**Background**

Hotels, clinics and showrooms want a robot that moves among people, fetches light goods and hands them over. Their furniture, trays and handles are made for people, so they ask for a wheeled humanoid service robot with two arms and two hands. We are a specialist maker selling through dealers, who install and repair the robots on site. We expect to build 100 a year. Like others in the trade, we have an assembly hall, a machine shop, printers and a paint booth, with outside suppliers of castings, mouldings, sheet metal, springs, cable sets, circuit boards, drives and bearings.

**Goals**

- Take up and hand over goods at any height from 0.5 to 1.4 m.
- Carry 3 kg in each hand.
- Grip bottles, trays and handles made for people.
- Travel at 1.2 m/s on level indoor floors.
- Work for 3 hours on a charge at an average draw of 220 W.

**Constraints**

- At most 1.9 m tall, 600 mm wide with the arms hanging, and 700 mm long at the floor.
- At most 90 kg without a load.
- Stay put when parked on a 1 in 12 ramp, loaded.
- All circuits under 60 V DC.
- A standing attendant can stop it by hand, and also from a distance. A stop or a power failure must not topple it, let it collapse or make it drop its load. It restarts only by a deliberate act.
- A person caught by an arm can be freed while the drives are dead.
- No cable outside that could catch on people or furniture.
- Dealers work with hand tools. Covers and batteries come off with the robot standing.

The designer's answer:

**1. What the brief loads**

Three cases size the robot: 6 kg held low in front, 3 kg on a stretched arm, and a stop at speed with the load held out. From shoulder to palm I take 236 + 291 + 85 = 612 mm. At full stretch, 3 kg then puts 18 N m on the shoulder before the arm's own weight.

**2. From 1.4 m down to 0.5 m**

The shoulders stand at 1,373 mm. For a palm at 0.5 m they must come down about 400 mm.

- A telescopic lift could do that. But with the shoulders at 967 mm the palm reaches √(612² − 467²) = 396 mm forward, only about 50 mm past the base's front. It would need a hip hinge as well.
- A folding column has that hinge already. Ankle, knee and hip are parallel, with links of 402 and 410 mm. With the shank at 60 degrees the hip drops to 546 mm, and leaning the trunk 20 degrees brings the shoulders another 144 mm forward.

I choose the folding column. In that fold the knee carries about 35 kg, load included (estimated), centred over the ankle, at 402 × sin 60° = 348 mm. That is 119 N m, plus 8 for the thigh.

**3. A base that the leg folds into**

The shank leans forward between two pods 152 mm apart; the 138 mm ankle cover has 7 mm a side. The 170 mm drive wheels stand 230 mm ahead of the ankle, because the load is held in front.

Castors in front would lose: each sweeps a circle of 2 × (24 + 37.5) = 123 mm, and a pod is 93 mm wide. Behind the slot there is room for them.

The chassis is 12 mm steel plate. Its roughly 10 kg lie about 50 mm above the floor.

**4. Fifteen joints from four module sizes**

One size throughout would simplify stock, but the knee's module has a 131 mm flange and the forearm is 93 mm across. So there are four sizes, given as rated and peak torque:

- 32, ankle and knee: 137 and 372 N m
- 25, hip and two waist axes: 140 (the gear's limit for mean torque) and 229 N m
- 20, shoulder pitch and roll: 28 and 57 N m
- 17, arm twists and elbows: 16 and 37 N m

At an assumed 70% efficiency the motors give 157, 140, 35 and 17.5 N m through gears of 160 or 100 to 1. Size 25 has no margin there, so its efficiency has to be measured before release. Each module has a crossed-roller output bearing, a strain-wave gear and a spring-applied brake. The knee's brake holds 3.2 × 160 = 512 N m, so a power failure doesn't fold the column.

**5. Plates on both sides of the column**

Shank and thigh are pairs of 7075 plates, 8 and 10 mm thick, joined by posts. A 6808 bearing opposite each output lets both plates carry load. Two 5 mm spring pins take the output torque: at the knee's peak each sees 372 / 0.058 = 6.4 kN, against about 8.7 kN in single shear.

The elbow has a single cheek, which leaves the other side free for its motor. Its output bearing takes all the bending.

**6. Fingers driven from the forearm**

Six 16 mm motors side by side need 96 mm, and the palm is 84 mm wide. They go in the forearm and work the digits through tendon loops in conduits. Crossed cords couple a finger's joints, so one motor closes it. The motors lock themselves, so a power failure doesn't open the hand.

The thumb's pad presses with 2.16 N m / 88 mm = 24.5 N. Two servos work the wrist through cords. At the end of its tilt the wrist is rated 2.8 N m, and 3 kg in the palm takes 2.5.

**7. Supply and stopping**

Two 25.6 V, 16 Ah packs in series hold 819 Wh, one in each pod. At 51.2 V the cables stay thin, and a chopper burns braking energy above 59.3 V.

Cutting all power at once would leave the wheels without a controlled stop. Instead, a safety relay immediately drops the line that feeds the joints' gate drivers and brakes, so they lose their torque and the brakes close, while the wheels slow at 1 m/s². From the top speed of 1.48 m/s that takes 1.5 s; the contactor opens after 1.8 s.

Stop buttons sit on the back at 1.37 m and on the tail, and there is a radio stop. Restarting needs the reset button. A release button lets the arms sink and the fingers open while the drives are dead; the column also needs a key.

**8. One trunk through the joints**

The trunk passes the hollow joints as loose cores, which twist more freely than a sheathed cable. The bundle is 7.5 mm across in a 17 mm bore. The large modules have plugs. The small ones lack room for sockets, so soldered leads meet in latching couplings.

**9. Making**

- Links, brackets and chest frame: milled aluminium, 7075 where the joints load them most.
- Column plates: laser-cut with bores under size, then milled, so the bearing seats are true.
- Module housings, shafts and tubes: turned, then drilled and milled where needed; 1,500 sets a year.
- Pods, tail and thigh covers: moulded PC-ABS with 1 degree of draft. These are the large, plain shells. The five moulds are not costed yet; at 100 sets a year their price has to be compared with printing.
- Other covers, palms and finger links: sintered PA12, which allows deep screw posts, cord tunnels and undercuts without tools.
- Visor: printed in tinted resin and polished.
- Gears, motors, brakes, bearings, servos and batteries: bought.

**10. Assembly and service**

1. Build and close each joint module on the bench.
2. Fit wheels, castors, power parts and skirt blocks to the chassis.
3. Build the shank round ankle and knee, and set it on the chassis.
4. Add thigh, hip, waist and chest, plugging in the trunk as each joint closes.
5. Fit computer, sensors and head.
6. Build the arms outward. Tighten the tendons before the forearm shells go on.
7. Fit the batteries, then the base covers, screwed from the side.

The chest shells come off with the arms on. The stop circuit's watch cable runs in one piece from base to chest, so changing a column module means drawing it back. That saves contacts in the stop circuit, but a dealer has still to try it on site.

**11. Check against the brief**

- Heights of 0.5 to 1.4 m: met by geometry, with the shoulders at 942 to 1,373 mm and a reach of 612. The low fold asks about 127 N m of the knee's 137, too close on an estimated weight: the upper body has to be weighed, and the ankle's torque worked out with the load held out. Stability there is to be tested.
- 3 kg in each hand: to be tested with bent arms. With the forearm level, the load alone takes 29.4 × 0.376 = 11 N m of the elbow's 16, and forearm and hand add their own weight. Missed as a continuous load at full stretch, where the shoulder needs an estimated 30 N m against 28 rated and 57 peak. With everything stretched out level, knee and hip also pass their ratings, and the ankle by estimate even its peak, though the robot would tip over first. The hand's own weight uses up the wrist's margin, at full tilt and in bending. The controller would have to limit these poses. The buyer has yet to be asked about that; otherwise shoulder and wrist need stronger drives.
- Grip: to be tested. Pinching 3 kg needs a friction coefficient of 29.4 / (2 × 24.5) = 0.6; heavier things should hang on the fingers.
- 1.2 m/s: met, 1.48.
- 3 hours: met with new packs, 819 / 220 = 3.7. Aged to 80% of their capacity, they just miss it, so the dealer must renew them at 660 / 819 = 81%.
- Size: met; 1,700 mm tall, 520 wide, and about 600 long over the tail's button.
- 90 kg: 80 by estimate, to be weighed.
- Ramp: met by the brakes facing straight up or down, where 86 kg needs 3.0 N m a wheel of 5. Parked slantwise, the free castors let the tail pull sideways and load one brake more: with the mass centred over the ankle, it sees up to √(35² + 41²) × 0.085 = 4.6 N m. Brakes of 4 N m would fall 0.6 short, so the wheels have brakes of 5 N m, on paper enough for a robot of 86 × 5 / 4.6 − 6 = 87 kg. Mass and centre are estimates, so both have to be measured and the brakes tested on the ramp; in a power failure these slow the robot at 1.4 m/s², nearer to tipping. The tyres' grip must also be worked out with the nose uphill, when the castors take more of the weight.
- Under 60 V: met by the packs, at 51.2 V nominal and 58.4 V fully charged. To be tested while braking, since only 0.7 V remains above the chopper's threshold.
- Stop by hand and from a distance, and deliberate restart: met by the back's button at 1.37 m, the radio stop and the reset button.
- No toppling: to be tested. I estimate that tipping begins at 2 m/s² with the load held out.
- No collapse or dropped load: to be tested; brakes and self-locking motors provide for it.
- Freeing a person: to be tested. Missed if the packs are dead, since brakes and finger motors open only with current: the release needs a small reserve battery, its size still to be worked out.
- No outside cables: met for power and signals. Missed at the wrist: when it is fully bent, a gap of about 25 mm opens over the hand's conduits and cords, and something could catch there. It can also pinch a finger as the wrist straightens, so an elastic sleeve must cover it; the torque this costs the wrist has to be measured, and its folds tried in the 3 mm left between palm and forearm on the closing side.
- Service with the robot standing: met for batteries, base covers and chest shells, which are held by screws alone and need only hand tools. The chest's side inserts come off only after the arm, and the elbows' rings only after the forearm. Missed for the ankle's lower cowl, which has just 12.5 mm between it and the chassis. It must be split front and back like the knee's; how the rear half passes the safety relay has to be worked out.

One more limit: when both wrist axes lean the hand toward the thumb, it meets the forearm at about 40 degrees, so the controller bars that corner.

The model that follows doesn't have the reserve battery, the wrist's sleeve or the split ankle cowl yet, and I won't release it without them.

design.py (build123d, millimetres) builds the pieces and their assembly, and ends with product, the parts list, where each made piece names the folder of its shop programs. Part 1 of 6:

FILE: design.py
"""Wheeled humanoid service robot: two-pod base, folding column, chest, head, two seven-axis arms and two tendon hands."""

import math
from bisect import bisect
from dataclasses import dataclass, replace
from functools import cache
from itertools import accumulate

from build123d import *


X, Y, Z = Vector(1, 0, 0), Vector(0, 1, 0), Vector(0, 0, 1)
SIDES = {1: "left", -1: "right"}  # the robot faces -y, so its left is +x


def at(point, way=Z):
    """A place whose z axis points that way."""
    return Plane(point, z_dir=way).location


def ring(pcd, count, z=0, start=0, way=1):
    """Places on a bolt circle, looking up or down."""
    return [Rot(0, 0, start + 360 * k / count) * Pos(pcd / 2, 0, z) * Rot(90 - 90 * way, 0, 0) for k in range(count)]


def spokes(radius, z, angles):
    """Places that look radially outward."""
    return [Rot(0, 0, angle) * Location((radius, 0, z), (0, 90, 0)) for angle in angles]


@dataclass(frozen=True)
class Screws:
    """A set of like screws. The places lie where the threads begin and look toward the heads; grip is what they clamp."""

    places: list
    m: float
    grip: float
    length: float
    flush: bool = False  # countersunk

    def on(self, frame):
        return replace(self, places=[frame * place for place in self.places])

    def only(self, part):
        return replace(self, places=self.places[part])

    @property
    def heads(self):
        return [place * Pos(0, 0, self.grip) for place in self.places]


# ---------------------------------------------------------------- standard sizes

TAPPING = 2.9  # ST2.9 screw for plastics
PITCH = {2: 0.4, 2.5: 0.45, 3: 0.5, 4: 0.7, 5: 0.8, 6: 1.0, 8: 1.25, 10: 1.5}
CLEARANCE = {2: 2.4, 2.5: 2.9, TAPPING: 3.4, 3: 3.4, 4: 4.5, 5: 5.5, 6: 6.6, 8: 9}
COUNTERBORE = {2: 4.4, 2.5: 5.2, TAPPING: 6.4, 3: 6.2, 4: 7.5, 5: 9.5, 6: 11, 8: 14}
HEAD = {2: (3.8, 1.5), 2.5: (4.5, 2), 3: (5.5, 2.5), 4: (7, 3), 5: (8.5, 4), 6: (10, 5), 8: (13, 6)}  # ISO 4762: head, key
TAPPING_PILOT, FLUSH_HEAD = 2.3, 2.24  # pilot hole; a countersunk head, in thread diameters
PRESS = 0.02  # interference of a pressed seat
BEARING_FIT = 0.01  # interference of a k5 bearing seat
SLIP = 0.04  # play of a spigot or bonded seat, taken off the shaft
GEAR_FIT = 0.02  # play of the seats that centre a strain wave gear
LOOSE = 0.16  # play of a module in its link
FLAT, FLAT_PLAY = 0.35, 0.1  # depth of the two flats that drive a hub; their play on each side, taken off the shaft
LEAD_IN = 0.4  # chamfer on seats and spigots
WALL = 2.5  # covers
DRAFT = 1  # on the upright walls of moulded covers
LEAN = math.tan(math.radians(DRAFT))
SEAM = 0.4  # gap between two covers
CLIP_D, CLIP_W, CLIP_T, CLIP_REACH = 8, 10, 1.2, 12  # nylon P-clip: cable, band, from the cable to the screw
FAR = 400  # reach of a cut that goes right through
SERIES = {"Micro-Fit+": (3, (3.65, 1.4), 9.9, 7.7, 13), "JST PH": (2, (1.9, 2.5), 6, 2, 2), "XT60": (7.2, (1.1, 1.1), 16.4, 8.4, 60)}  # pitch, walls, header's depth, what the plug adds, A a contact
LATCH, PLUG_RIM = (3.4, 2.6), (2.8, 0.5)  # a Micro-Fit plug's latch: width, height; how much narrower than its header a plug is
COUPLING_SIZE, COUPLING_WAY, CRIMP = (9.85, 8.3, 25), 11.5, 7  # two mated Micro-Fit housings of 2 x 3 poles, the window in which they lie, and from their middle to the crimps


@dataclass(frozen=True)
class Socket:
    """A keyed board socket with its plug. An angled one has its origin under the plug's back, and its lead leaves along +x."""

    name: str
    series: str
    rows: int
    columns: int
    angled: bool = False

    length = property(lambda k: k.columns * SERIES[k.series][0] + SERIES[k.series][1][0])
    width = property(lambda k: k.rows * SERIES[k.series][0] + SERIES[k.series][1][1])
    depth = property(lambda k: SERIES[k.series][2])
    mated = property(lambda k: k.depth + SERIES[k.series][3])
    back = property(lambda k: Plane((0, 0, k.width / 2), Y, X).location if k.angled else Pos(0, 0, k.mated))  # it looks along the lead


def micro_fit(rows, columns, angled=False):
    return Socket(f"Socket {rows}x{columns}", "Micro-Fit+", rows, columns, angled)


TRUNK_SOCKET, WATCH_SOCKET = Socket("Trunk socket", "Micro-Fit+", 2, 4), Socket("Signal socket", "JST PH", 1, 6)
BUS_SOCKETS = {size: Socket(f"Bus socket {size}", "Micro-Fit+", 2, columns, True) for size, columns in (("small", 3), ("large", 4))}

# ---------------------------------------------------------------- axes

ANKLE_Z, SHANK, THIGH, HIP_RISE = 140, 402, 410, 106  # floor to ankle, to knee, to hip, to waist roll
WAIST_SEAM = 64  # waist roll to the chest's lower edge
SHOULDER_X, SHOULDER_Z, NECK_Z = 214, 251, 413  # from the chest's lower edge
UPPER_ARM, FOREARM = 236, 291
ARM_LEAN = 2.5  # the hanging arms lean inward

# ---------------------------------------------------------------- joint modules


@dataclass(frozen=True)
class Core:
    """What two module sizes share: rotor bearings (bore, outside, width), wire tube, encoder rings and driver board."""

    name: str
    front: tuple
    rear: tuple
    inner: tuple
    tube_bore: float
    lip: float  # shoulder behind a bearing
    board_d: float
    board_pcd: float
    board_m: float
    board_gap: float  # end cover to board
    motor_ring: tuple  # thickness, gap to the board (on the large one, the sockets' pins stand in it), poles
    output_ring: tuple  # thickness, gap to the board
    parts: float  # room above the board
    roof: float
    cap_flange: float
    leads: tuple  # where the bus leaves the board: the radius of the lead through the cap; radius and angle of the lead through the tube
    slot: float  # the cap's, for the first of them
    strands: tuple  # of the bus: their diameter, and where each lies in the bundle


ARM_BUS = (2, ((-0.55, -0.3), (0.55, -0.3), (0, 0.65)))  # two cores of 1 mm2, and a cable for logic supply, run line and CAN
TRUNK = (3, ((-0.53, -0.53), (0.53, -0.53), (-0.53, 0.53), (0.53, 0.53)))  # two twin cores of 2.5 mm2, a cable for logic supply, run line and CAN, and the watch cable
SMALL = Core("small", (15, 21, 4), (20, 27, 4), (10, 15, 4), 8, 1, 45, 40, 2, 3.8, (3.5, 1.4, 32), (4, 1.4), 4.4, 1.5, 3, (20.5, 12.5, 36), 10, ARM_BUS)
LARGE = Core("large", (25, 37, 7), (35, 44, 5), (20, 27, 4), 17, 1.5, 64, 58, 2.5, 4.5, (3.5, 2.2, 28), (5, 1.4), 8.4, 2.5, 4, (31.7, 8.8, 120), 18, TRUNK)
BEARING_NAMES = {SMALL.front: 6702, SMALL.rear: 6704, SMALL.inner: 6700, LARGE.front: 6805, LARGE.rear: 6707}
BOARD_T, WASHER_T, STUD = 1.6, 0.5, 6
RING_SEAT, SENSOR_OUT = 1, 0.9  # the rotor shaft's wall under the motor's encoder ring; how far outside the output's ring its sensor lies
LEAD_ANGLE, LEAD_WAY, LEAD_PITCH, BRAKE_LEADS = 120, 7, 2.3, 1.8  # where the motor's leads run, and how far outside them the brake's
PILOT, NOSE = 1.5, 2.5  # a link's recess for the output; how far the output stands out
LEAD_ROOT = (8, 6.8, 4.3)  # the small boards have no room for sockets: their leads are soldered in, under a moulded strain relief
WATCH_WAY = (4.2, 9.1)  # the watch cable passes each large board untapped: beside the first socket's latch, and this high
DOWEL_D, DOWEL_L, DOWEL_HOLE = 5, 16, 5.1  # two spring pins take the torque of ankle, knee and hip; half of each stands in the output
BRAKE_HUB, BRAKE_FLOAT = 8, 0.4  # from the front bearing to the end of the brake disc's hub; how much further its flats run
AIR_GAP, OVERHANG = 0.6, 2  # motor: air gap, magnets past the stack
SHELL_ANGLES = (-100, -20, 80, 160)  # cover screws round a size 17 module


@dataclass(frozen=True)
class Drive:
    """One size of joint module. Its output face is z = 0, and the module lies below it; stations are depths."""

    size: int
    core: Core
    ratio: int
    rated: float
    peak: float
    bearing: tuple  # crossed roller output bearing: output face, outside, width
    output: tuple  # bolt circle, count, thread
    gear: tuple  # pitch circle, cup length, spline outside, spline width
    boss: tuple  # flexspline boss: outside, thickness, bolt circle, thread, screw length, count
    tie: tuple  # bolt circle, count, thread, screw length
    barrel: float
    flange: tuple  # outside, from, to
    mount: tuple  # bolt circle, count, thread, screw length
    body: float
    back: tuple  # rear bolt circle, thread
    brake: tuple  # outside, length, bolt circle, thread, screw length, N m
    motor: tuple  # outside, stack, end winding, stator bore, rotor bore, rim, N m
    winding: tuple  # A at that torque, rpm at 48 V
    grams: tuple  # output bearing, gear set, brake, stack, windings, rotor

    spline0 = property(lambda j: j.bearing[2] + j.gear[1])
    spline1 = property(lambda j: j.spline0 + j.gear[3])
    front0 = property(lambda j: j.spline1 + 2 * j.core.lip - 0.5)
    brake0 = property(lambda j: j.front0 + j.core.front[2])
    stack0 = property(lambda j: j.brake0 + j.brake[1] + 0.7 + j.motor[2])
    stack1 = property(lambda j: j.stack0 + j.motor[1])
    rear0 = property(lambda j: j.stack1 + OVERHANG + 1)
    cover0 = property(lambda j: j.stack1 + j.motor[2] + 0.8)
    cover1 = property(lambda j: j.rear0 + j.core.rear[2] + WASHER_T + j.core.lip)
    ring1 = property(lambda j: j.board0 - j.core.output_ring[1])
    ring0 = property(lambda j: j.ring1 - j.core.output_ring[0])
    inner1 = property(lambda j: j.ring0 - 0.5)
    seat = property(lambda j: j.cover1 + j.core.cap_flange)  # where a link bolts on from behind
    board0 = property(lambda j: j.cover1 + j.core.board_gap)
    length = property(lambda j: j.board0 + BOARD_T + j.core.parts + j.core.roof)
    bell = property(lambda j: j.core.board_d + 1 + 3)
    spigot = property(lambda j: (j.gear[2] - GEAR_FIT) / 2)  # the motor housing's, in the gear housing
    outer = property(lambda j: (j.body - LOOSE) / 2 if j.body > j.gear[2] else j.spigot)

    def output_screws(self, grip, length):
        return Screws(ring(self.output[0], self.output[1], start=180 / self.output[1]), self.output[2], grip, length)

    @property
    def dowels(self):
        return ring(self.output[0], 2, -DOWEL_L / 2, 90)

    def back_screws(self, link, length):
        return Screws(ring(self.back[0], 6, -self.cover0, 30, -1), self.back[1], self.seat - self.cover0 + link, length)

    def mount_screws(self, from_front=True):
        pcd, count, m, length = self.mount
        _, z0, z1 = self.flange
        return Screws(ring(pcd, count, -z1 if from_front else -z0, 180 / count, 1 if from_front else -1), m, z1 - z0, length)

    @property
    def tie_screws(self):
        pcd, count, m, length = self.tie
        return Screws(ring(pcd, count, -self.spline1), m, self.spline1 - NOSE - m - 0.3, length)

    @property
    def boss_screws(self):
        _, thick, pcd, m, length, count = self.boss
        return Screws(ring(pcd, count, -self.bearing[2], 0, -1), m, thick + 1.5 * self.core.lip, length)

    @property
    def brake_screws(self):
        _, long, pcd, m, length, _ = self.brake
        return Screws(ring(pcd, 3, -self.brake0, 30, -1), m, long - m - 0.5, length)

    @property
    def board_screws(self):
        return Screws(ring(self.core.board_pcd, 3, -self.board0, 60, -1), self.core.board_m, BOARD_T, 6)


J17 = Drive(17, SMALL, 100, 16, 37, (40, 62, 12), (30, 6, 4), (43.2, 7.5, 60, 5), (27, 2, 19, 3, 10, 8), (54, 6, 3, 25), 76, (76, 9, 26.5),
            (69, 6, 3, 25), 62, (56, 3), (39, 10, 33, 2, 12, 0.3), (50, 8, 4, 35, 26, 1.6, 0.25), (2.1, 3000), (190, 100, 60, 40, 43, 33))
J20 = Drive(20, SMALL, 100, 28, 57, (46, 70, 13), (32, 6, 4), (50.8, 8, 70, 6), (32, 2, 22, 4, 10, 8), (62, 6, 3, 30), 84, (84, 10, 29),
            (78, 6, 3, 25), 72, (66, 3), (48, 11, 42, 2, 12, 0.6), (60, 10, 4.5, 43, 33, 1.8, 0.5), (3.4, 2500), (270, 130, 110, 68, 70, 54))
J25 = Drive(25, LARGE, 160, 140, 229, (56, 85, 16), (44, 8, 5), (63.5, 23, 85, 10), (40, 4, 31, 5, 12, 10), (75, 12, 4, 50), 89, (104, 26, 36),
            (96.5, 8, 4, 20), 85, (78, 4), (64, 13, 57, 2.5, 16, 2), (70, 18, 5, 51, 40, 2, 1.25), (8.1, 2400), (460, 420, 210, 161, 110, 113))
J32 = Drive(32, LARGE, 160, 137, 372, (72, 112, 20), (58, 8, 5), (81.3, 26, 110, 14), (53, 5, 40, 8, 16, 8), (100, 12, 5, 60), 116, (131, 26, 36),
            (124, 12, 4, 16), 110, (100, 5), (71, 14, 63, 3, 16, 3.2), (85, 13, 5.8, 63, 51, 2.2, 1.4), (6.1, 1600), (1050, 890, 330, 164, 168, 120))
CAP_SCREW = {17: 14, 20: 14, 25: 16}  # where no link shares them
LATCH_ROOM = 2.5  # an idler cap's roof stands this much higher, over the latch of the second plug
IDLER = (40, 52, 7)  # 6808, opposite each column output
GEAR_SHELL_Z, MOTOR_SHELL_Z = 23.5, 34.5  # stations of the cover screws
FIN, FIN_DEPTH = 2, 7  # cooling fins of the size 32 housing

# small bought actuators
SERVO_D, SERVO_L, SERVO_OUT, SERVO_NOSE = 34, 52, 20, 3
SERVO_PCD, SERVO_OUT_PCD, SERVO_PLATE = 28, 10, 6
SERVO_RATED, SERVO_PEAK, SERVO_SPEED = 2.4, 4.8, 360  # N m, degrees a second
MOTOR_D, MOTOR_L, MOTOR_SHAFT, MOTOR_SHAFT_L, MOTOR_PCD = 16, 50, 4, 6.5, 12
MOTOR_ENCODER = (13, 4)  # diameter, length
MOTOR_RATED, MOTOR_PEAK, MOTOR_SPEED, MOTOR_FLAT = 0.5, 0.75, 270, 1.5

# ---------------------------------------------------------------- base (origin on the floor under the ankle)

POD_IN, POD_OUT, ARCH_OUT, ARCH_R = 76, 169, 228, 114
SKIRT_Z, DECK_Z, TOE_Y, TOE_Z, RAMP_Y = 53, 182, -325, 112, -228
TAIL_Y, TAIL_R, DECK_R, SLOT_Y, POD_SEAM_Y = 218, 45, 32, 80, 64
TAIL_SLOPE = (100, 16, 90)  # the deck falls toward the tail: from y, angle, blend
POD_WALL = 3
FLARE = ((17, 162, 194), (65, 120, 180))  # the arch's blend at the toe and on top: angle, from x, to x
FLARE_STATIONS, FLARE_SINK = range(110, 231, 6), 0.4
WINDOW_X, WINDOW_Z, WINDOW_W, WINDOW_H, PANE_T = 124, 84, 76, 21, 2
WINDOW_FACE = Location((WINDOW_X, TOE_Y + POD_WALL + LEAN * (WINDOW_Z - SKIRT_Z), WINDOW_Z), (90 - DRAFT, 0, 0))  # inside the toe, looking out
LENS_AT, LENS_D = -32, 4  # the lidar's lamp shows at the window's inner end
RAMP = math.degrees(math.atan2(DECK_Z - TOE_Z, RAMP_Y - TOE_Y))
LIGHT_SIZE, LIGHT_SUNK, LIGHT_AT = (7, 28), 1, Location((92, TOE_Y, TOE_Z), (RAMP, 0, 0)) * Pos(0, 58, 0)  # the status light, up the ramp
BLOCK_INSET, BLOCK_SIZE, BLOCK_PITCH, SKIRT_SCREW_Z = 9.5, (20, 16), 12, 66  # the blocks to which the skirts are screwed: from the outside, size, screws
WHEEL_X, WHEEL_Y, WHEEL_R, WHEEL_W = 198, -230, 85, 38
TREAD, TREAD_SIZE = (30, 40), (2.4, 16, 1.5)  # pairs of grooves, and their slant; width, length, depth
CHASSIS_Z, CHASSIS_T, BRIDGE_Y, CHASSIS_REAR, TONGUE = 57, 12, -95, 90, 41  # top face
CHASSIS_GAP = 0.5
BRACKET_X, BRACKET_T, BRACKET_W, AXLE_D = 151, 14, 70, 44  # wheel bracket
CASTOR_X, CASTOR_Y, CASTOR_H, CASTOR_R, CASTOR_TRAIL = 104, 153, 105, 37.5, 24
CASTOR_PIVOT, CASTOR_STOP, CASTOR_SWING = (-17, -53), 20, 4  # of the sprung arm: x, z under the head; from there up to its stop pin; degrees either way
CASTOR_SPRING = ((12, 34), 22, (-25, -8))  # polyurethane block under the standing robot, 3 mm shorter than free: x, width, z
BEAM_W, BEAM_TOP = 44, 119
OUTPUT_X = 71.5  # output faces of ankle, knee and hip
PLATE_X = OUTPUT_X - PILOT
CHEEK_T, CHEEK_R, CHEEK_FOOT = 14, 38.5, 56
BATTERY = (127, -80, 68, 220, 106)  # centre x, y; width, length, height
POWER_AT, POWER_SIZE, STANDOFF = (0, CASTOR_Y), (190, 48), 8
POWER_HOLES = [*((x, y) for x in (-88, 88) for y in (-18, 18)), (8, 0)]  # the middle post bears the push on fuses and plugs
POWER_PLUGS = {"pack": (Socket("Power socket", "XT60", 1, 2, True), -103, 0, 180), "coil": (micro_fit(2, 2), -76, -18, 180), "right wheel": (micro_fit(2, 6), -56, -18, 180),
               "relay": (micro_fit(2, 7), -26, -18, 180), "watch": (WATCH_SOCKET, 0, -18, 0), "trunk": (TRUNK_SOCKET, 22, -18, 180), "left wheel": (micro_fit(2, 6), 48, -18, 180),
               "radio": (micro_fit(2, 3), 72, -18, 180), "logic": (micro_fit(1, 2), -70, 18, 0), "tail": (micro_fit(2, 5, True), -28, 28, 90),
               "resistor": (micro_fit(1, 4, True), 18, 28, 90)}  # socket, x, y, turn; only the two wheels, whose pins are alike, share a plug
SOCKET_PEGS = {"pack": (2.7, 24.8, 7.2), "tail": (3, 12.3, 7.7), "resistor": (3, 12.3, 4.7)}  # holes of the angled sockets: size, from the plug's back, pitch
DRIVER_AT, DRIVER_SIZE, DRIVER_EARS = (127, -250), (28, 64, 36), 38  # wheel drivers
SENSOR_SIZE, SENSOR_Y = (70, 20, 37), -307
PANEL_Z = 92  # the tail's stop, reset and power buttons and its charging socket
STOP_AT, RESET_AT, SWITCH_AT, CHARGE_AT = (Location((x, TAIL_Y - LEAN * (PANEL_Z - SKIRT_Z), PANEL_Z), (DRAFT - 90, 0, 0)) for x in (0, 40, -40, 72))
CONTACTOR_AT, RADIO_AT, RADIO_SIZE = (-118, 68), (118, 68), (40, 30, 44)
STUD_X, STUD_Z, FUSE_TAB, FUSE_SIZE = 10, (46, 56), 1, (12, 35, 9)  # the contactor's M6 studs, and the fuse that is bolted to the pack's
RELAY_AT, RELAY_SIZE, RELAY_STEP = (0, 105.5), (114, 22.5, 99), (14, 24)  # the safety relay; its terminals lie in a step at each end
RESISTOR_AT, RESISTOR_H = (0, 189), 17  # on the bare steel of the tongue, 160 mm from the packs
LANE_X = 88.5  # the cables' lane lies between pod wall and battery

UNDER = CHASSIS_Z - CHASSIS_T


def from_below(points, m, length):
    """Screws that go up through the chassis, with sunk heads."""
    return Screws([at((x, y, CHASSIS_Z), -Z) for x, y in points], m, CHASSIS_T - math.ceil(m) - 0.5, length)


def from_above(points, z, m, grip, length):
    return Screws([Pos(x, y, z) for x, y in points], m, grip, length)


CHEEK_SCREWS = {s: from_below([(s * (PLATE_X + CHEEK_T / 2), y) for y in (-44, -15, 15, 44)], 6, 20) for s in SIDES}
BRACKET_SCREWS = {s: from_below([(s * (BRACKET_X + BRACKET_T / 2), WHEEL_Y + y) for y in (-27, 0, 27)], 6, 16) for s in SIDES}
POD_BLOCKS = {s: [Location((s * x, y, CHASSIS_Z), (0, 0, 90 + k * s * 90)) for x, y, k in ((POD_IN + BLOCK_INSET, -280, 1), (POD_IN + BLOCK_INSET, -130, 1), (POD_OUT - BLOCK_INSET, 50, -1))] for s in SIDES}
TAIL_BLOCKS = [Location((s * x, y, CHASSIS_Z), (0, 0, turn)) for s in SIDES for x, y, turn in ((POD_OUT - BLOCK_INSET, 77, 90 - 90 * s), (25, TAIL_Y - BLOCK_INSET, 90))]
SKIRT_BLOCKS = [*POD_BLOCKS[1], *POD_BLOCKS[-1], *TAIL_BLOCKS]  # the wall lies toward each one's +x
SKIRT_BLOCK_SCREWS = from_below([tuple((place * Pos(0, k * BLOCK_PITCH / 2, 0)).position)[:2] for place in SKIRT_BLOCKS for k in (-1, 1)], 3, 16)
SKIRT_SCREW = Screws([Location((BLOCK_INSET - POD_WALL - LEAN * (SKIRT_SCREW_Z - SKIRT_Z), 0, SKIRT_SCREW_Z - CHASSIS_Z), (0, 90 - DRAFT, 0))], 3, POD_WALL, 10, True)  # in a block's frame
BEAM_SCREWS = from_below([(x, CASTOR_Y + y) for x in (-28, 28) for y in (-12, 12)], 6, 20)
SENSOR_SCREWS = {s: from_below([(s * WINDOW_X + x, SENSOR_Y) for x in (-25, 25)], 4, 14) for s in SIDES}
BATTERY_SCREWS = {s: from_above([(s * BATTERY[0], BATTERY[1] + y * (BATTERY[3] / 2 + 8)) for y in (-1, 1)], CHASSIS_Z, 5, 3, 12) for s in SIDES}
POWER_POSTS = [(POWER_AT[0] + x, POWER_AT[1] + y) for x, y in POWER_HOLES]
POWER_SCREWS = from_above(POWER_POSTS, BEAM_TOP + STANDOFF, 3, BOARD_T, 6)
WHEEL_DRIVER_SCREWS = from_above([(s * DRIVER_AT[0], DRIVER_AT[1] + k * DRIVER_EARS) for s in SIDES for k in (-1, 1)], CHASSIS_Z, 4, 3, 10)
CONTACTOR_SCREWS, RADIO_SCREWS = (from_above([(x + k * 24, y) for k in (-1, 1)], CHASSIS_Z, 4, 3, 10) for x, y in (CONTACTOR_AT, RADIO_AT))
RESISTOR_SCREWS = from_above([(x, RESISTOR_AT[1]) for x in (-28, 28)], CHASSIS_Z, 4, 3, 10)
RELAY_SCREWS = from_above([(x, RELAY_AT[1] + 16.5) for x in (-25, 25)], CHASSIS_Z, 4, 3, 10)
AXLE_SCREWS = Screws(ring(32, 4, 0, 45, -1), 6, BRACKET_T - 2 - 6.5, 16)  # in the hub motor's frame

# ---------------------------------------------------------------- shank (origin on the ankle axis)


def clip_screws(x, heights):
    """Screws of the trunk's clips on a side plate; each place's x axis points away from the cable."""
    return Screws([Plane((x, -CLIP_REACH, z), -Y, X * x).location for z in heights], 4, 2 * CLIP_T, 10)


SHANK_ROWS = ((0, 49, 60, 70.5), (73, 54, 62, 68), (180, 58, 67, 64), (290, 64, 69, 62), (370, 66, 68, 61.5))  # z, half widths at the front and the middle, half depth
DRUM_R, ANKLE_HALF, KNEE_HALF = 69, 69, 66
SHANK_PLATE_X, SHANK_PLATE_T, SHANK_WAIST, SHANK_WINDOW = OUTPUT_X - J32.flange[1], 8, 40, 22
SHANK_POSTS, POST_D = (170, 280), 22
COLUMN_OUTPUT = Location((OUTPUT_X, 0, 0), (0, 90, 0))
ANKLE_MODULE, KNEE_MODULE = COLUMN_OUTPUT * Rot(0, 0, 180), Pos(0, 0, SHANK) * COLUMN_OUTPUT
SHANK_POST_SCREWS = {s: Screws([at((s * SHANK_PLATE_X, 0, z), s * X) for z in SHANK_POSTS], 5, 2.5, 16) for s in SIDES}
SHANK_CLIPS = clip_screws(-SHANK_PLATE_X - SHANK_PLATE_T, (180, 270))
SHANK_COVER_SCREWS = {f: Screws([at((s * (SHANK_PLATE_X + SHANK_PLATE_T), f * 30, z), s * X) for s in SIDES for z in (115, 300)], 3, 3, 10) for f in (-1, 1)}


def rim_screws(z, angles):
    """Cowl screws in the rims of both shank plates."""
    return Screws([Pos(s * (SHANK_PLATE_X + SHANK_PLATE_T / 2), 0, z) * Rot(-a, 0, 0) * Pos(0, 0, J32.flange[0] / 2) for s in SIDES for a in angles], 2, 1.5, 6)


ANKLE_COWL_SCREWS = rim_screws(0, (150, 210))
KNEE_COWL_SCREWS = {f: rim_screws(SHANK, (30 * f,)) for f in (-1, 1)}

# ---------------------------------------------------------------- thigh (origin on the knee axis)

THIGH_T, PANEL_HALF = 10, 78
THIGH_CIRCLES = ((0, 44), (140, 68), (300, 68), (THIGH, 44))  # side outline: z, radius
THIGH_ROWS = ((-43.5, 6, 82), (-38, 22, 86), (-25, 36, 90), (0, 44.5, 93), (55, 54, 101), (125, 66, 106), (200, 68, 110), (276, 68, 114),
              (353, 58, 111), (409, 45, 105), (435, 36, 97), (448, 22, 89), (453.5, 6, 82.5))  # z, half depth, crown
PANEL_CUT = ((-90, 68), (-30, 78), (80, 279), (80, 357), (-90, 344))  # y, z; the slope clears the folded shank
PANEL_HORN, PANEL_ENDS = 8, (71.5, 345.5)  # the front panel's edges turn up at its corners: radius, and heights of its lower and upper edge
THIGH_POSTS = ((-30, 125), (-30, 290), (28, 300))
THIGH_WINDOWS = (((-12, 80), (22, 80), (45, 165), (-45, 165), (-12, 140)), ((-45, 185), (45, 185), (45, 265), (-45, 265)))
HIP_MODULE = COLUMN_OUTPUT * Rot(0, 0, 135)  # in the hip's frame
THIGH_POST_SCREWS = {s: Screws([at((s * PLATE_X, y, z), s * X) for y, z in THIGH_POSTS], 6, 3.5, 16) for s in SIDES}
PANEL_SEAM_Y, PANEL_BOSSES = -31, {-1: ((-63, 165), (-63, 275)), 1: ((15, 175), (63, 285))}
PANEL_SCREWS = {f: Screws([at((s * PLATE_X, y, z), s * X) for s in SIDES for y, z in bosses], TAPPING, 7, 16) for f, bosses in PANEL_BOSSES.items()}
THIGH_CLIPS = clip_screws(PLATE_X + THIGH_T, (60, 345))
THIGH_COVER_SCREWS = {s: Screws([at((s * (PLATE_X + THIGH_T), 28, z), s * X) for z in (55, 175, 345)], 3, 3, 10) for s in SIDES}

# ---------------------------------------------------------------- hip (origin on the hip axis) and waist (origin on the roll axis)

HIP_HALF, HIP_DRUM, HIP_FRONT, HIP_BACK, HIP_LEDGE, HIP_TOP, HUMP_R = 66, 55.5, -58, 77, 51, 103, 56
NOTCH_R, NOTCH_HALF, BOSS_R, BOSS_T, APRON = 40, 58, 32, 3, 1
ROLL_Y, HIP_RING_T, SLAB = -50, 14, (45.5, 60.5, 40)  # slab: from z, to z, to y
ROLL_MODULE = Location((0, ROLL_Y, 0), (90, 0, 0)) * Rot(0, 0, 225)  # in the waist's frame
HIP_FRONT_SCREWS = Screws([at((s * J25.flange[0] / 2, -7, 72), s * X) for s in SIDES], 3, 3, 10)
HIP_BACK_SCREWS = Screws([at((x, SLAB[2], 55), Y) for x in (-26, 26)], 3, 3, 10)
YAW_Z, WAIST_T, WAIST_FOOT, WAIST_TWIST = 82, 10, 11.5, -15  # the trunk is twisted to lie square in the bracket's slot
WAIST_FRONT = ROLL_Y + PILOT - WAIST_T
BOSS_SCREWS = Screws(ring(2 * BOSS_R - 14, 4, 0, 45)[:2], 2, 1.5, 6)  # in the groove of the boss, behind the belly
WAIST_BOSS = Location((0, WAIST_FRONT, 0), (90, 0, 0))
BELLY_ROWS = ((-9, 26, 66), (-4, 50, 73), (6, 70, 78), (23, 90, 82), (41, 99, 84), (WAIST_SEAM - 1, 101, 83))  # z, half width, half depth
BELLY_SCREWS = {f: Screws([at((x, y, YAW_Z - 4), f * Y) for x in (-14, 14)], 3, 4, 10) for f, y in ((-1, WAIST_FRONT), (1, BOSS_R))}

# ---------------------------------------------------------------- chest (origin in the middle of its lower edge)

CHEST_ROWS = ((1, 104, -85, 85, 3), (65, 115, -90, 89, 2.9), (128, 126, -96, 93, 2.8), (193, 136, -100, 96, 2.8), (230, 143, -100, 96, 2.7),
              (275, 142, -90, 89, 2.6), (294, 131, -80, 81, 2.5), (312, 114, -68, 70, 2.4), (322, 98, -59, 62, 2.3), (331, 76, -51, 54, 2.2),
              (337, 52, -44, 46, 2.1), (345, 40, -40, 40, 2), (360, 38, -38, 38, 2))  # z, half width, front, back, fullness
TRIM = ((109, -8), (101, 17), (94, 66), (92, 116), (93, 177), (98, 238), (106, 287), (114, 312), (126, 340))  # x, z
TRIM_W, TRIM_RISE, RIDGE_Y, RIDGE_TOP, SHAFT_COLLAR = 4.5, 1.5, -22, 195, 147
VENT_D, VENT_PITCH, VENT_Z = 2.6, 9, (84, 246)
CAMERA_Z, CAMERA_MOUTH, CAMERA_SIZE, LENS_X = 237, (135, 43), (124, 29, 30), (-43, 8, 43)
SPEAKER_Z, SPEAKER_MOUTH, SPEAKER_SIZE = 154, (98, 19), (104, 26, 28)
PORTS_Z, PORTS_MOUTH, PORTS_SIZE, PORTS_BAR = 58, (85, 43), (80, 32, 20), 15
SHIELD, SHIELD_DEPTH = ((33, 14, 6), (66, 175, 22)), 1.5
YAW_MODULE = Location((0, 0, YAW_Z - WAIST_SEAM), (180, 0, 0))
FLOOR_Z, FLOOR_T, FRAME_X, FRAME_T, FRAME_Y, FRAME_TOP, TOP_HALF = YAW_Z - WAIST_SEAM + J25.flange[2], 10, 86, 8, 58, 304, 30
PANEL_T, PANEL_X, PANEL_EARS = 2, {-1: 85, 1: 75}, (125, 222)  # sensor and computer panels
COMPUTER_Z, COMPUTER_SIZE = 178, (130, 62, 76)
FAN_SIZE, FAN_HOLES = (60, 15), 50
HUB_X, HUB_SIZE, HUB_POSTS, NECK_WAY = 65, (38, 100), (-45, 45), -31
HUB_PLUGS = {"trunk": (TRUNK_SOCKET, -12, 0, 90), "watch": (WATCH_SOCKET, -14, 18, 90), "computer": (micro_fit(2, 6), -12, 38, 90), "left arm": (micro_fit(2, 3), 12, -30, 90),
             "right arm": (micro_fit(2, 3), 12, -13, 90), "neck": (micro_fit(2, 2), 12, 20, 90), "buttons": (Socket("Button socket", "JST PH", 1, 8), 14, 38, 90)}
HUB_SCREWS = from_above([(HUB_X, y) for y in HUB_POSTS], FLOOR_Z + FLOOR_T + STANDOFF, 3, BOARD_T, 6)
PITCH_X = FRAME_X + FRAME_T + J20.flange[2]
PITCH_MODULE = {s: Location((s * PITCH_X, 0, SHOULDER_Z), (0, s * 90, 0)) * Rot(0, 0, 90 - 90 * s) for s in SIDES}
FLOOR_SCREWS = {s: Screws([at((s * FRAME_X, y, FLOOR_Z + FLOOR_T / 2), s * X) for y in (-36, 0, 36)], 5, 3, 14) for s in SIDES}
TOP_SCREWS = {s: Screws([at((s * FRAME_X, y, FRAME_TOP - FRAME_T / 2 - 1), s * X) for y in (-14, 14)], 4, 3.5, 12) for s in SIDES}
PANEL_FIXINGS = {f: Screws([at((s * (FRAME_X + FRAME_T / 2), f * FRAME_Y, z), f * Y) for s in SIDES for z in PANEL_EARS], 3, PANEL_T, 8) for f in (-1, 1)}
CHEST_SCREWS = {-1: Screws([at((s * 80, -FRAME_Y - PANEL_T, z), Y) for s in SIDES for z in (100, 190)], TAPPING, PANEL_T, 13),  # both shells are screwed from behind, so they come off with the arms on
                1: Screws([at((s * 55, y, z), Y) for y, z in ((FRAME_Y - 2, FLOOR_Z + FLOOR_T / 2), (TOP_HALF, FRAME_TOP - 5)) for s in SIDES], 3, 3, 10)}
BACK_STOP, BACK_RELEASE, BACK_KEY = (at((x, y, 250), Y) for x, y in ((0, 92), (-42, 91), (42, 91)))  # stop, the arms' release and the column's key, 1.37 m above the floor
INSERT_SCREWS = {s: Screws([at((s * (FRAME_X + FRAME_T), 12, z), s * X) for z in (84, 196)], 3, 3, 10) for s in SIDES}
FRONT_UNITS = {name: Screws([at((x, -FRAME_Y - PANEL_T, z + rise), Y) for x in (-half, half)], 3, PANEL_T, 6)
               for name, z, rise, half in (("camera", CAMERA_Z, 0, 47.5), ("speaker", SPEAKER_Z, 0, 44), ("ports", PORTS_Z, 11, 32))}
COMPUTER_SCREWS = Screws([at((x, FRAME_Y, COMPUTER_Z + z), Y) for x in (-55, 55) for z in (-22, 22)], 3, PANEL_T, 8)
FAN_SCREWS = Screws([at((x * FAN_HOLES / 2, FRAME_Y, COMPUTER_Z + z * FAN_HOLES / 2), Y) for x in (-1, 1) for z in (-1, 1)], 3, PANEL_T + FAN_SIZE[1], 22)

# ---------------------------------------------------------------- neck (chest's frame) and head (origin on the neck's pitch axis)

TOP_T = 10
NECK_SERVO = Pos(0, 0, FRAME_TOP - TOP_T)
NECK_PLATE_X, NECK_HALF, NECK_FOOT = 16, 20, (307.5, 312.5)
NOD_SERVO = Location((NECK_PLATE_X, 0, 0), (0, 90, 0))  # in the head's frame
SLEEVE, NECK_BALL = ((38, 361), (38, 376, 40), (42, 390, 30), (44, 412, 40), (41, 426)), 43.5  # radius, z
SLEEVE_SCREWS = {f: Screws([at((NECK_PLATE_X + SERVO_PLATE / 2, f * NECK_HALF, z), f * Y) for z in (384, 395)], 2.5, 3, 8) for f in (-1, 1)}
HEAD_ROWS = ((-35, 9, -76, -60), (-29, 25, -81, -25), (-16, 43, -86, 22), (1, 59, -91, 52), (25, 73, -95, 74), (52, 81, -97, 86), (91, 81, -95, 92),
             (123, 74, -86, 86), (145, 62, -72, 72), (158, 45, -54, 54), (163.5, 28, -34, 34), (165.5, 9, -11, 11))  # z, half width, front, back
VISOR_EDGE = ((-120, -64), (-5, 68, 60), (24, 200))  # y, z
RIM_EDGE = ((-72, -64), (8, 63, 70), (38, 200))
RIM_RISE = 1.2
HEAD_PLATE_X, HEAD_ARM = 25.5, (87, 95, 25, 55)  # arm: from z, to z, half width, half length
DISPLAY_SIZE, DISPLAY_Z = (76, 84, 9), 67
HEAD_SCREWS = Screws([at((x, HEAD_ARM[3], 91), Y) for x in (-15, 15)], 3, 3, 10)
DISPLAY_SCREWS = Screws([at((x, -HEAD_ARM[3], 91), -Y) for x in (-18, 18)], 3, 5, 12)
RIM_SCREWS = Screws([at((s * 71, 16, 96), Y) for s in SIDES], TAPPING, 7, 16)

# ---------------------------------------------------------------- arm (origin at the shoulder's centre, x outward)

SHAFT_D, SHAFT_SEAM, PAD_X = 50, 158, 46  # the seam from the chest's middle, the yoke's pad from the shoulder's centre
SHAFT_L, STUB_L = SHAFT_SEAM - PITCH_X, SHOULDER_X - PAD_X - SHAFT_SEAM
SHAFT_BORE, SHAFT_PILOT = 18, (25, 3)  # the yoke's spigot: diameter, length
SHAFT_DOWELS = ring(39, 2, SHAFT_L - DOWEL_L / 2)  # across the seam, in the pitch module's frame
SHAFT_COUPLING = 25  # where the bus's first coupling lies in the bore
SHOULDER_ROWS = ((-72.6, 41.5, -41.5, 41.5, 2, 2), (-60, 42, -43.5, 43.5, 2.2, 2.2), (-45, 43.5, -47, 47.5, 2.7, 3), (-28, 45, -49.5, 50.5, 3, 4.2), (0, 45.5, -49.5, 51, 3, 4.8),
                 (20, 44.5, -48, 50, 3, 4.6), (33, 39, -45, 48, 3, 4.2), (42, 29, -40, 45, 3, 3.6), (47.5, 14, -33, 40, 3, 3.4))  # z, half width, front, back, fullness of each
SHOULDER_SLOT = (26, -37, -18)  # half width; lower edge on the inner and the outer side
SHOULDER_MODULE, CRANK_TURN = Location((0, -35, 0), (90, 0, 0)) * Rot(0, 0, 180), 30
TWIST_Z = -59
TWIST_MODULE = Pos(0, 0, TWIST_Z) * Rot(0, 0, 150)
CRANK = ((-42.5, 30), (-42.5, -40, 6), (-35, -49, 8.5), (-35, TWIST_Z - PILOT), (31, TWIST_Z - PILOT), (31, -45), (-24.5, -45, 8.5), (-33.5, -36.5, 8.5), (-33.5, 30))  # y, z
CRANK_HALF, CRANK_R, CABLE_SLOT = 22, 26, 6
CRANK_COUPLING, CRANK_WAY_Z = (-39.3, -32), -53  # a coupling lies in a window of its leg: y, z; from there the bus runs in to the twist
SHOULDER_SCREWS = {f: Screws([at((x, CRANK[k][0], -55), f * Y) for x in (-15, 15)], 2, grip, grip + 6) for f, k, grip in ((-1, 3, 2), (1, 4, 6))}
ARM_ROWS = ((-225, -46, 34, -14, 35, 3), (-200, -46, 34, -14, 35, 3), (-180, -43, 36, -14.5, 35, 2.8), (-160, -39.5, 38, -27, 37, 2.5), (-142, -40.5, 38.5, -37.5, 39.5, 2.2),
            (-125, -42, 39.5, -40.5, 41, 2.1), (-100, -42, 41.2, -41.5, 41.5, 2), (-73.4, -41.5, 41.5, -41.5, 41.5, 2))  # z, inner, outer, front, back, fullness
SCOOP = ((60, -146), (4, -163, 22), (4, -280), (60, -280))  # x, z
BARREL_R, BARREL_DOME, BARREL_END, ELBOW_RING_END = 44, -57, 11, 22.5
ELBOW_X = 26  # the elbow's output face
ELBOW_MODULE = Location((ELBOW_X, 0, 0), (0, 90, 0)) * Rot(0, 0, 180)  # in the elbow's frame
LINK_T, LINK_NECK, LINK_FOOT, LINK_WAY = 10, 10.5, 15.8, (20.5, 14)  # the hole that the twist's plug passes: radius, size
LINK_COUPLING = 95  # under the twist's output


def shell_screws(radius, station, grip, length, module, f):
    """The two radial cover screws of a size 17 module that lie in front (f = -1) or behind."""
    places = [module * place for place in spokes(radius, -station, SHELL_ANGLES)]
    return Screws([place for place in places if place.position.Y * f > 0], 2, grip, length)


ARM_SCREWS = {f: shell_screws((J17.barrel - LOOSE + SLIP) / 2, GEAR_SHELL_Z, 1.5, 6, TWIST_MODULE, f) for f in (-1, 1)}
ELBOW_RING_SCREWS = Screws(spokes((J17.barrel - LOOSE + SLIP) / 2, -GEAR_SHELL_Z, SHELL_ANGLES[::2]), 2, 1.3, 6)  # in the module's frame

# ---------------------------------------------------------------- forearm (origin on the elbow axis)

CHEEK_ARM_T, CHEEK_ARM_R, ELBOW_FOOT, FOOT_R, FOOT_FLAT = 10, 23, -50, 33, 28.5
CHEEK_COUPLING = (ELBOW_X + 4.5, -32)  # in a window of the cheek: x, z
PRONATION_Z = -128.5
PRONATION_MODULE = Pos(0, 0, PRONATION_Z) * Rot(0, 0, 210) * Rot(180, 0, 0)
CUFF_ROWS = ((-104.6, -46.5, 46.5, 46.5, 2), (-85, -47, 46, 43, 2.2), (-64, -47, 45.5, 35.5, 2.8), (-47, -46, 45, 32, 3.5), (-20, -46, 44.5, 31, 4),
             (0, -46, 44, 30.5, 4), (15, -46, 43.5, 26.5, 4), (25, -44, 41.5, 17.5, 4), (30, -40, 37.5, 6, 4))  # z, inner, outer, half depth, fullness
CUFF_X, CUFF_Z, CUFF_RIM = 24, -46.5, (5, 0.8)  # the rim round the elbow is set back: width, depth
CUFF_SCREWS = {f: shell_screws(J17.outer + SLIP / 2, MOTOR_SHELL_Z, 10, 16, PRONATION_MODULE, f) for f in (-1, 1)}
CUFF_SIDE_SCREWS = {f: Screws([at((ELBOW_X - PILOT + CHEEK_ARM_T, f * y, z), X) for y, z in ((9, 3), (13, -40))], 2, 8.5, 12) for f in (-1, 1)}
BAND_R, BAND_Z, BAND_SPIGOT, BAND_FLOOR = 46.5, (-105.2, -117), 43, 4.5
FOREARM_PROFILE = ((46.5, -117.4), (45, -190, 400), (35.3, -271), (36, -271), (36, -277.5), (34, -280))  # radius, z
FOREARM_SCREWS = {f: Screws(spokes(BAND_SPIGOT, -122, (90 * f - 65, 90 * f, 90 * f + 65)), 2, 3.2, 6, True) for f in (-1, 1)}
FOREARM_TIES = Screws([at((s * 29, -SEAM / 2, -264), Y) for s in SIDES], TAPPING, 4, 13)  # they draw the shell's halves together from behind
SPINE_Z = PRONATION_Z + PILOT - BAND_FLOOR
SPINE_FOOT, BAND_WAY, SPINE_WAY = 6, 15, 17  # the hand board's plug passes both ways
SPINE_X, SPINE_HALF, SPINE_T, RIB_X = 21, 28.5, 3, 10  # a channel: the web's outer face, half width, walls, the ribs' edge
DRIVE_X = SPINE_X - SPINE_T  # the drives lie across the forearm, and are screwed to the web
MOTOR_PITCH, MOTOR_ROWS, SERVO_ROWS, SERVO_SLIDE = 17, (-150.5, -167.5), (-195.5, -231.5), 1.5  # each servo slides up in slots to tension its cords
FINGER_MOTORS = [Location((DRIVE_X, k * MOTOR_PITCH, z), (0, 90, 0)) for z in MOTOR_ROWS for k in (-1, 0, 1)]
WRIST_SERVOS = [Location((DRIVE_X, 0, z), (0, 90, 0)) for z in SERVO_ROWS]
SERVO_ROOM, SPINE_WAIST = SERVO_D / 2 + 0.5, (-177, -188)  # half the room between the ribs, and where they close in to it
STEM_HALF, FORK_GAP, EYE_R, WRIST_PIN = 10, 9.1, 6, 4
LUG_X, EAR_TOP, STEM_TOP = 29, 46.5, 42  # the fork's cheeks: to x, and heights over the wrist
FORK_FLARE = ((FORK_GAP / 2, 11, 20), (7, 18, 20), (7, 46, 4.2))  # y, height over the wrist: the bending cords run between the cheeks
GUIDE_AT, BAR_RISE, BAR_D, BAR_L, BAR_SEATS = (20.2, 35.5), 27, 6, 36, 14.3  # guide pin: x, height over the wrist; the bar in which the tilting conduits end
GUIDE_R, GUIDE_RIM, GUIDE_W, GUIDE_GROOVE = 6, 6.8, 3.6, 2  # the bending cords' sheaves: the cord's radius (ten diameters across), rim, width, groove
GUIDE_SHEAVE, BAR_SHEAVE = (WRIST_PIN, 0.05, 6.9, 5.1), (BAR_D, -6.9, 6.9, 2.5)  # axle; along it: the hub's ends and the groove
LUG_Y, LUG_W, LUG_Z = 12, 5, (-216.5, -210.5)  # the lugs in which they begin
TENDON_D, CONDUIT_D, FERRULE_D, FERRULE_L, WRIST_CORD_D, WRIST_CONDUIT_D = 0.8, 1.6, 4, 4, 1.2, 2.6  # braided Vectran cords; lined coil conduits, and their end caps in the palm
SPOOL_R, SPOOL_SPAN, SPOOL_NECK, SPOOL_CORD, JOURNAL_D = 2.7, (3.3, 13.7), (8.3, 12.7), 11, 5  # along the motor's axis
SPOOL_HUB, SPOOL_BORE = (6.2, 1.3), 7.5  # its hub reaches into the web: diameter, end; the floor of its D-shaped bore
SET_SCREW = Location((MOTOR_FLAT + 3, 0, 5.2), (0, 90, 0))  # M2 x 3; it only takes up the bore's play
DRUM_D, DRUM_L, DRUM_CORD, DRUM_GROOVE, WINDING_R = 19, 9, 8.2, 4, 8  # the groove's station and width, and the cord's radius in it
SPOOL_PINCH, DRUM_PINCH, PINCH_L = (2.5, 1.8, SPOOL_CORD), (3, 2.6, DRUM_CORD - 0.7), 6  # dog-point screw, the cords' hole and its station
BLOCK_PLATE, BLOCK_FOOT, BLOCK_TOP, BLOCK_HALF, SEAT_DEPTH = (32, 35), (-178.5, -172.5), -144, 24, 3  # tendon block: x, z, z, y
BLOCK_SEATS = dict(zip(MOTOR_ROWS, (5, 2)))  # the conduits of an upper and of a lower spool, to either side of it
BLOCK_SCREWS = Screws([at((SPINE_X, s * MOTOR_PITCH / 2, sum(BLOCK_FOOT) / 2), X) for s in SIDES], 2.5, BLOCK_PLATE[1] - SPINE_X, 20)
HAND_BOARD, HAND_POSTS, SPACER = (72, 40), ((-27, 13), (5, 13)), 2
HAND_BOARD_AT = Plane((2, -SPINE_HALF - SPACER, -170), -Z, -Y).location  # beside the motors, on one rib
HAND_INLET, MOTOR_PLUGS, SERVO_PLUGS = (-29.5, -9), [10 * k - 20.5 for k in range(6)], (-5.5, 7.5)  # the bus plug's back; motor sockets along one side, servo sockets at the foot
HAND_BOARD_SCREWS = Screws([HAND_BOARD_AT * Pos(*post, -SPACER) for post in HAND_POSTS], 2.5, SPACER + BOARD_T, 8)

# ---------------------------------------------------------------- hand (origin at the wrist's centre; its back looks to +x, the thumb lies in front)

COLLAR_R, COLLAR_IN, COLLAR_Z, COLLAR_FLOOR, TENDON_WAY = 27, 23, (5, -13), 3.5, 28
PIVOT_D, PIVOT_L, PIVOT_M = 5, 6, 4  # shoulder screws of the collar
BEND_R, PULLEY_R, PULLEY_W, PULLEY_KEY = 12.5, 14.5, 4, (3, 8)  # the bending cord's radius; its pulley, and the pin that keys it to the cross: size, x
TILT_R, TILT_LUG, WRIST_SPAN = 18.5, (8, 16), 45  # the tilting cords end on the bending axis, in lugs of the collar: width, from y
COLLAR_BEVELS = (2.5, 3)  # of the lugs and the rim: at full tilt they leave the conduits 2.7 mm beside the fork
NIPPLE_SCREWS = spokes(COLLAR_R - 1, -5, (90, 270))  # M2.5 x 6, on the nipples of the tilting cords
CROSS_HALF = COLLAR_R + 0.3 - PIVOT_L
COLLAR_SCREWS = Screws([place for k, place in enumerate(ring(37, 6, COLLAR_Z[1])) if k not in (2, 4)], TAPPING, COLLAR_FLOOR, 13)  # none over the thumb's conduits
PALM_ROWS = ((-104, -8.6, 9.5, 41.5, 4.5), (-95, -10.5, 14, 42, 4), (-65, -16, 22, 41, 3.2), (-42, -19, 26, 36, 2.6), (-30, -27, 29, 30, 2.1), (COLLAR_Z[1], -28, 28, 28, 2))  # z, palm, back, half width, fullness

HAND_COVER, PALM_FLOOR = (7, -36, -94), -94.5  # from x, between z
HAND_COVER_SCREWS = Screws([at((HAND_COVER[0], 0, z), X) for z in (-48, -82)], TAPPING, 3, 9.5)
KNUCKLE_Z, KNUCKLE_HALF, PIN_D = -111, 41.5, 3
BONDED, RUNNING = 0.2, 0.4  # play of a sintered hole in which a pin is bonded, and of one in which it turns
PIN_SEAT, PIN_RUN = PIN_D + BONDED, PIN_D + RUNNING
FINGERS = {"index": (-31.5, 48), "middle": (-10.5, 55), "ring": (10.5, 48), "little": (31.5, 41)}  # y, first link
MIDDLE_LINK, TIP_LINK = 26, 22
JOINT_R = (8.5, 7.5, 6, 4.5)  # knuckle, middle joint, end joint, tip
LINK_W, CURL = (18, 17, 15), (14, 8, 24)
TONGUE_W, KNUCKLE_W, FORK_PLAY, JOINT_GAP = 8, 9.2, 0.6, 0.8
ROLLER_R, ROLLER_W, ROLLER_GROOVE, ROLLER_RIM = 7.8, 3.6, 2.6, 8.3  # the tendon loop passes each knuckle on a roller: the cord's radius, width, groove, rim
LANE, CAP_AT = 0.85, (5.3, 13)  # its three turns lie side by side; its conduits end beside and above the knuckle
LEVER_R, EYE_W, EYE_PIN = 6.8, 1.8, (2, 8)  # it ends on a drum of the next joint: the cord's radius, the slot, and the pin through both spliced eyes
SHEAVES = ((5.3, 5.3), (4, 5))  # crossed cords couple each joint to the one before: their radii on the fixed sheave and on the link that follows
SHEAVE_W, TUNNEL_D = (1.7, 1.2), 1.6  # the sheaves' widths, in a fork and on a tongue
NIPPLE_D, NIPPLE_SUNK, NIPPLE_ANGLES = 2.6, 1.8, (40, -50)  # seats of the nipples crimped on their ends, from the finger's back toward the wrist
SHARES = tuple(accumulate((fixed / own for fixed, own in SHEAVES), lambda a, b: a * b, initial=1))
FINGER_SPAN, THUMB_SPAN = (-CURL[0], 90 - CURL[0]), (-30, 60)  # of the first joint
STOPS = [round(curl + FINGER_SPAN[0] * share, 1) for curl, share in zip(CURL, SHARES)]
HEEL = 4.5  # behind each pin, it stops a link that is opened
PAD = (14, 9, 1.5)
THUMB_AT, THUMB_R, THUMB_TOP, THUMB_H, THUMB_SWING = (-35, -27), 14, -12, 21, 70
THUMB_PIN, THUMB_EYE, THUMB_LUG = (6, 14), 6.5, (-3, -11)  # the swivel's pin; the palm's lug: radius, and depths under the swivel's top
THUMB_DECK, THUMB_WAY_Z, THUMB_ANCHOR = (-11.25, -15), -13.1, 10.5  # the deck under the lug is the swing's drum: its groove, and the radius of its eye pin
THUMB_ROOM, THUMB_ENTRY, THUMB_MOUTH = -20, -16.3, 5  # under the deck, the conduits of the flexing loop come in through a hole in the palm
THUMB_SEAT_R = 23  # the conduits of the swinging loop end side by side in the palm, this far from its axis
THUMB_DROP, THUMB_LINKS, THUMB_W, THUMB_JOINT_R = 39, (44, 29), (21, 17), (9, 7.5, 5.5)


@dataclass(frozen=True)
class Link:
    """A link of a finger. Its root is the origin, and its pad's side is -x."""

    length: float
    r0: float
    r1: float
    width: float
    stop: float  # at this angle the tongue's heel meets the floor of the fork
    crossed: tuple = ()  # radii of the cords that cross in it; a tip has none
    own: float = 0  # the sheaves on its tongue
    fixed: float = 0  # those in its fork
    tendon: float = 0  # the tendon loop's radius at its root

    tongue = property(lambda link: KNUCKLE_W if link.tendon == ROLLER_R else TONGUE_W)


FIRST_LINKS = {first: Link(first, *JOINT_R[0:2], LINK_W[0], STOPS[0], SHEAVES[0], fixed=SHEAVES[1][0], tendon=ROLLER_R) for _, first in FINGERS.values()}
SECOND_LINK = Link(MIDDLE_LINK, *JOINT_R[1:3], LINK_W[1], STOPS[1], SHEAVES[1], own=SHEAVES[0][1], tendon=LEVER_R)
FINGERTIP = Link(TIP_LINK, *JOINT_R[2:4], LINK_W[2], STOPS[2], own=SHEAVES[1][1])
THUMB_LINK = Link(THUMB_LINKS[0], *THUMB_JOINT_R[0:2], THUMB_W[0], THUMB_SPAN[0], SHEAVES[0], tendon=ROLLER_R)
THUMB_TIP = Link(THUMB_LINKS[1], *THUMB_JOINT_R[1:3], THUMB_W[1], THUMB_SPAN[0], own=SHEAVES[0][1], tendon=LEVER_R)

# ================================================================ sketches and features that the pieces share

UP, DOWN = (Align.CENTER, Align.CENTER, Align.MIN), (Align.CENTER, Align.CENTER, Align.MAX)
ADD, CUT, KEEP = Mode.ADD, Mode.SUBTRACT, Mode.INTERSECT


def outline(points, broken=False):
    """A face through corners (a, b) or (a, b, radius); if broken, the third number is a chamfer."""
    corners, runs = [Vector(p[0], p[1]) for p in points], []
    for k, point in enumerate(points):
        corner, size = corners[k], point[2] if len(point) > 2 else 0
        back, on = (corners[k - 1] - corner).normalized(), (corners[(k + 1) % len(points)] - corner).normalized()
        half = math.radians(back.get_angle(on)) / 2
        leg = size if broken or not size else size / math.tan(half)
        middle = corner + (back + on).normalized() * (size / math.sin(half) - size) if size and not broken else None
        runs.append((corner + back * leg, middle, corner + on * leg))
    edges = []
    for (start, middle, end), following in zip(runs, runs[1:] + runs[:1]):
        if (end - start).length > 1e-6:
            edges.append(Edge.make_line(start, end) if middle is None else Edge.make_three_point_arc(start, middle, end))
        if (following[0] - end).length > 1e-6:
            edges.append(Edge.make_line(end, following[0]))
    return upward(Face(Wire(edges)))


def upward(face):
    return face if face.normal_at().Z > 0 else -face


def both(half):
    """Corners of a symmetric outline from those of its right half."""
    return [*half, *((-p[0], *p[1:]) for p in reversed(half))]


def hull(circles):
    """The face round circles (b, radius) that follow each other up the second axis."""
    leans = [math.asin((r0 - r1) / (b1 - b0)) for (b0, r0), (b1, r1) in zip(circles, circles[1:])]
    turns = [-math.pi / 2, *leans, math.pi / 2]
    spot = lambda k, a, s=1: Vector(s * circles[k][1] * math.cos(a), circles[k][0] + circles[k][1] * math.sin(a))
    last = len(circles) - 1
    edges = [Edge.make_three_point_arc(spot(k, a), spot(k, tip), spot(k, a, -1)) for k, a, tip in ((0, leans[0], turns[0]), (last, leans[-1], turns[-1]))]
    for s in (1, -1):
        edges += [Edge.make_line(spot(k, a, s), spot(k + 1, a, s)) for k, a in enumerate(leans)]
        edges += [Edge.make_three_point_arc(*(spot(k, a, s) for a in (turns[k], (turns[k] + turns[k + 1]) / 2, turns[k + 1]))) for k in range(1, last)]
    return upward(Face(Wire.combine(edges)[0]))


def disc(radius, a=0, b=0):
    return Face(Wire.make_circle(radius, Plane((a, b, 0))))


def oblong(width, height, radius=0, a=0, b=0):
    return outline([(a + i * width / 2, b + k * height / 2, radius) for i, k in ((1, -1), (1, 1), (-1, 1), (-1, -1))])


def plane(axis, station):
    """The sketch plane across an axis: (y, z) across x, (x, z) across y, (x, y) across z."""
    return {"x": Plane.YZ.offset(station), "y": Plane.XZ.offset(-station), "z": Plane.XY.offset(station)}[axis]


def slab(face, axis, start, end, mode=ADD):
    """Extrudes a sketch along an axis, from one station to another."""
    extrude((plane(axis, start) * face).faces(), amount=abs(end - start), dir={"x": X, "y": Y, "z": Z}[axis] * math.copysign(1, end - start), mode=mode)


def block(x, y, z, mode=ADD):
    with Locations((sum(x) / 2, sum(y) / 2, sum(z) / 2)):
        Box(abs(x[1] - x[0]), abs(y[1] - y[0]), abs(z[1] - z[0]), mode=mode)


def turned(points, frame=Location(), mode=ADD, broken=True):
    """Revolves a half section of corners (radius, z) about the frame's z axis."""
    revolve(frame * (Plane.XZ * outline(points, broken)), Axis.Z.located(frame), mode=mode)


def sleeve(bore, outside, z0, z1, edge=0, mode=ADD):
    turned([(bore / 2, z0, edge), (outside / 2, z0, edge), (outside / 2, z1, edge), (bore / 2, z1, edge)], mode=mode)


def rod(places, d, length, mode=ADD):
    with Locations(*places):
        Cylinder(d / 2, length, align=UP, mode=mode)


def cone(places, d, length, mode=ADD):
    """A rod that widens by the draft."""
    with Locations(*places):
        Cone(d / 2, d / 2 + length * LEAN, length, align=UP, mode=mode)


def drill(places, d, depth):
    with Locations(*places):
        Cylinder(d / 2, depth, align=DOWN, mode=CUT)


def thread_depth(screws):
    return math.ceil(2 * (screws.length - screws.grip + 1.5 * PITCH[screws.m])) / 2


def tapped(screws, through=0):
    """The holes that the screws bite in: right through that thickness, or blind with the tap drill going further."""
    if screws.m == TAPPING:
        drill(screws.places, TAPPING_PILOT, through or screws.length - screws.grip + 1)
        return
    drill(screws.places, screws.m, through or thread_depth(screws))
    if not through:
        drill(screws.places, screws.m - PITCH[screws.m], thread_depth(screws) + 2 * PITCH[screws.m])


def cleared(screws, sunk=0):
    """Clearance holes, with counterbores that deep."""
    rod(screws.places, CLEARANCE[screws.m], screws.grip, CUT)
    if sunk:
        rod(screws.heads, COUNTERBORE[screws.m], sunk, CUT)


def countersunk(screws):
    """Clearance holes with seats for ISO 10642 heads."""
    bore, head = CLEARANCE[screws.m] / 2, FLUSH_HEAD * screws.m / 2
    for place in screws.heads:
        turned([(0, -screws.grip - 1), (bore, -screws.grip - 1), (bore, bore - head), (head + 1, 1), (0, 1)], place, CUT)


def posts(screws, length=60, mode=CUT):
    """Posts round cover screws; they are left standing by taking them out of the cover's room."""
    rod(screws.places, COUNTERBORE[screws.m] + 3, length, mode)


def seat(frame, d, depth, edge=LEAD_IN):
    """A round seat with its lead-in, sunk below the frame."""
    turned([(0, 0), (d / 2 + edge, 0), (d / 2, -edge), (d / 2, -depth), (0, -depth)], frame, CUT)


def output_seat(j, module, screws, thickness, way_d):
    """Where a link sits on a module's output: the recess, the screw holes and the way for the cable."""
    seat(module * Pos(0, 0, -PILOT) * Rot(180, 0, 0), j.bearing[0] + SLIP, PILOT)
    cleared(screws.on(module), thickness - PILOT - screws.grip)
    rod([module], way_d, thickness - PILOT, CUT)
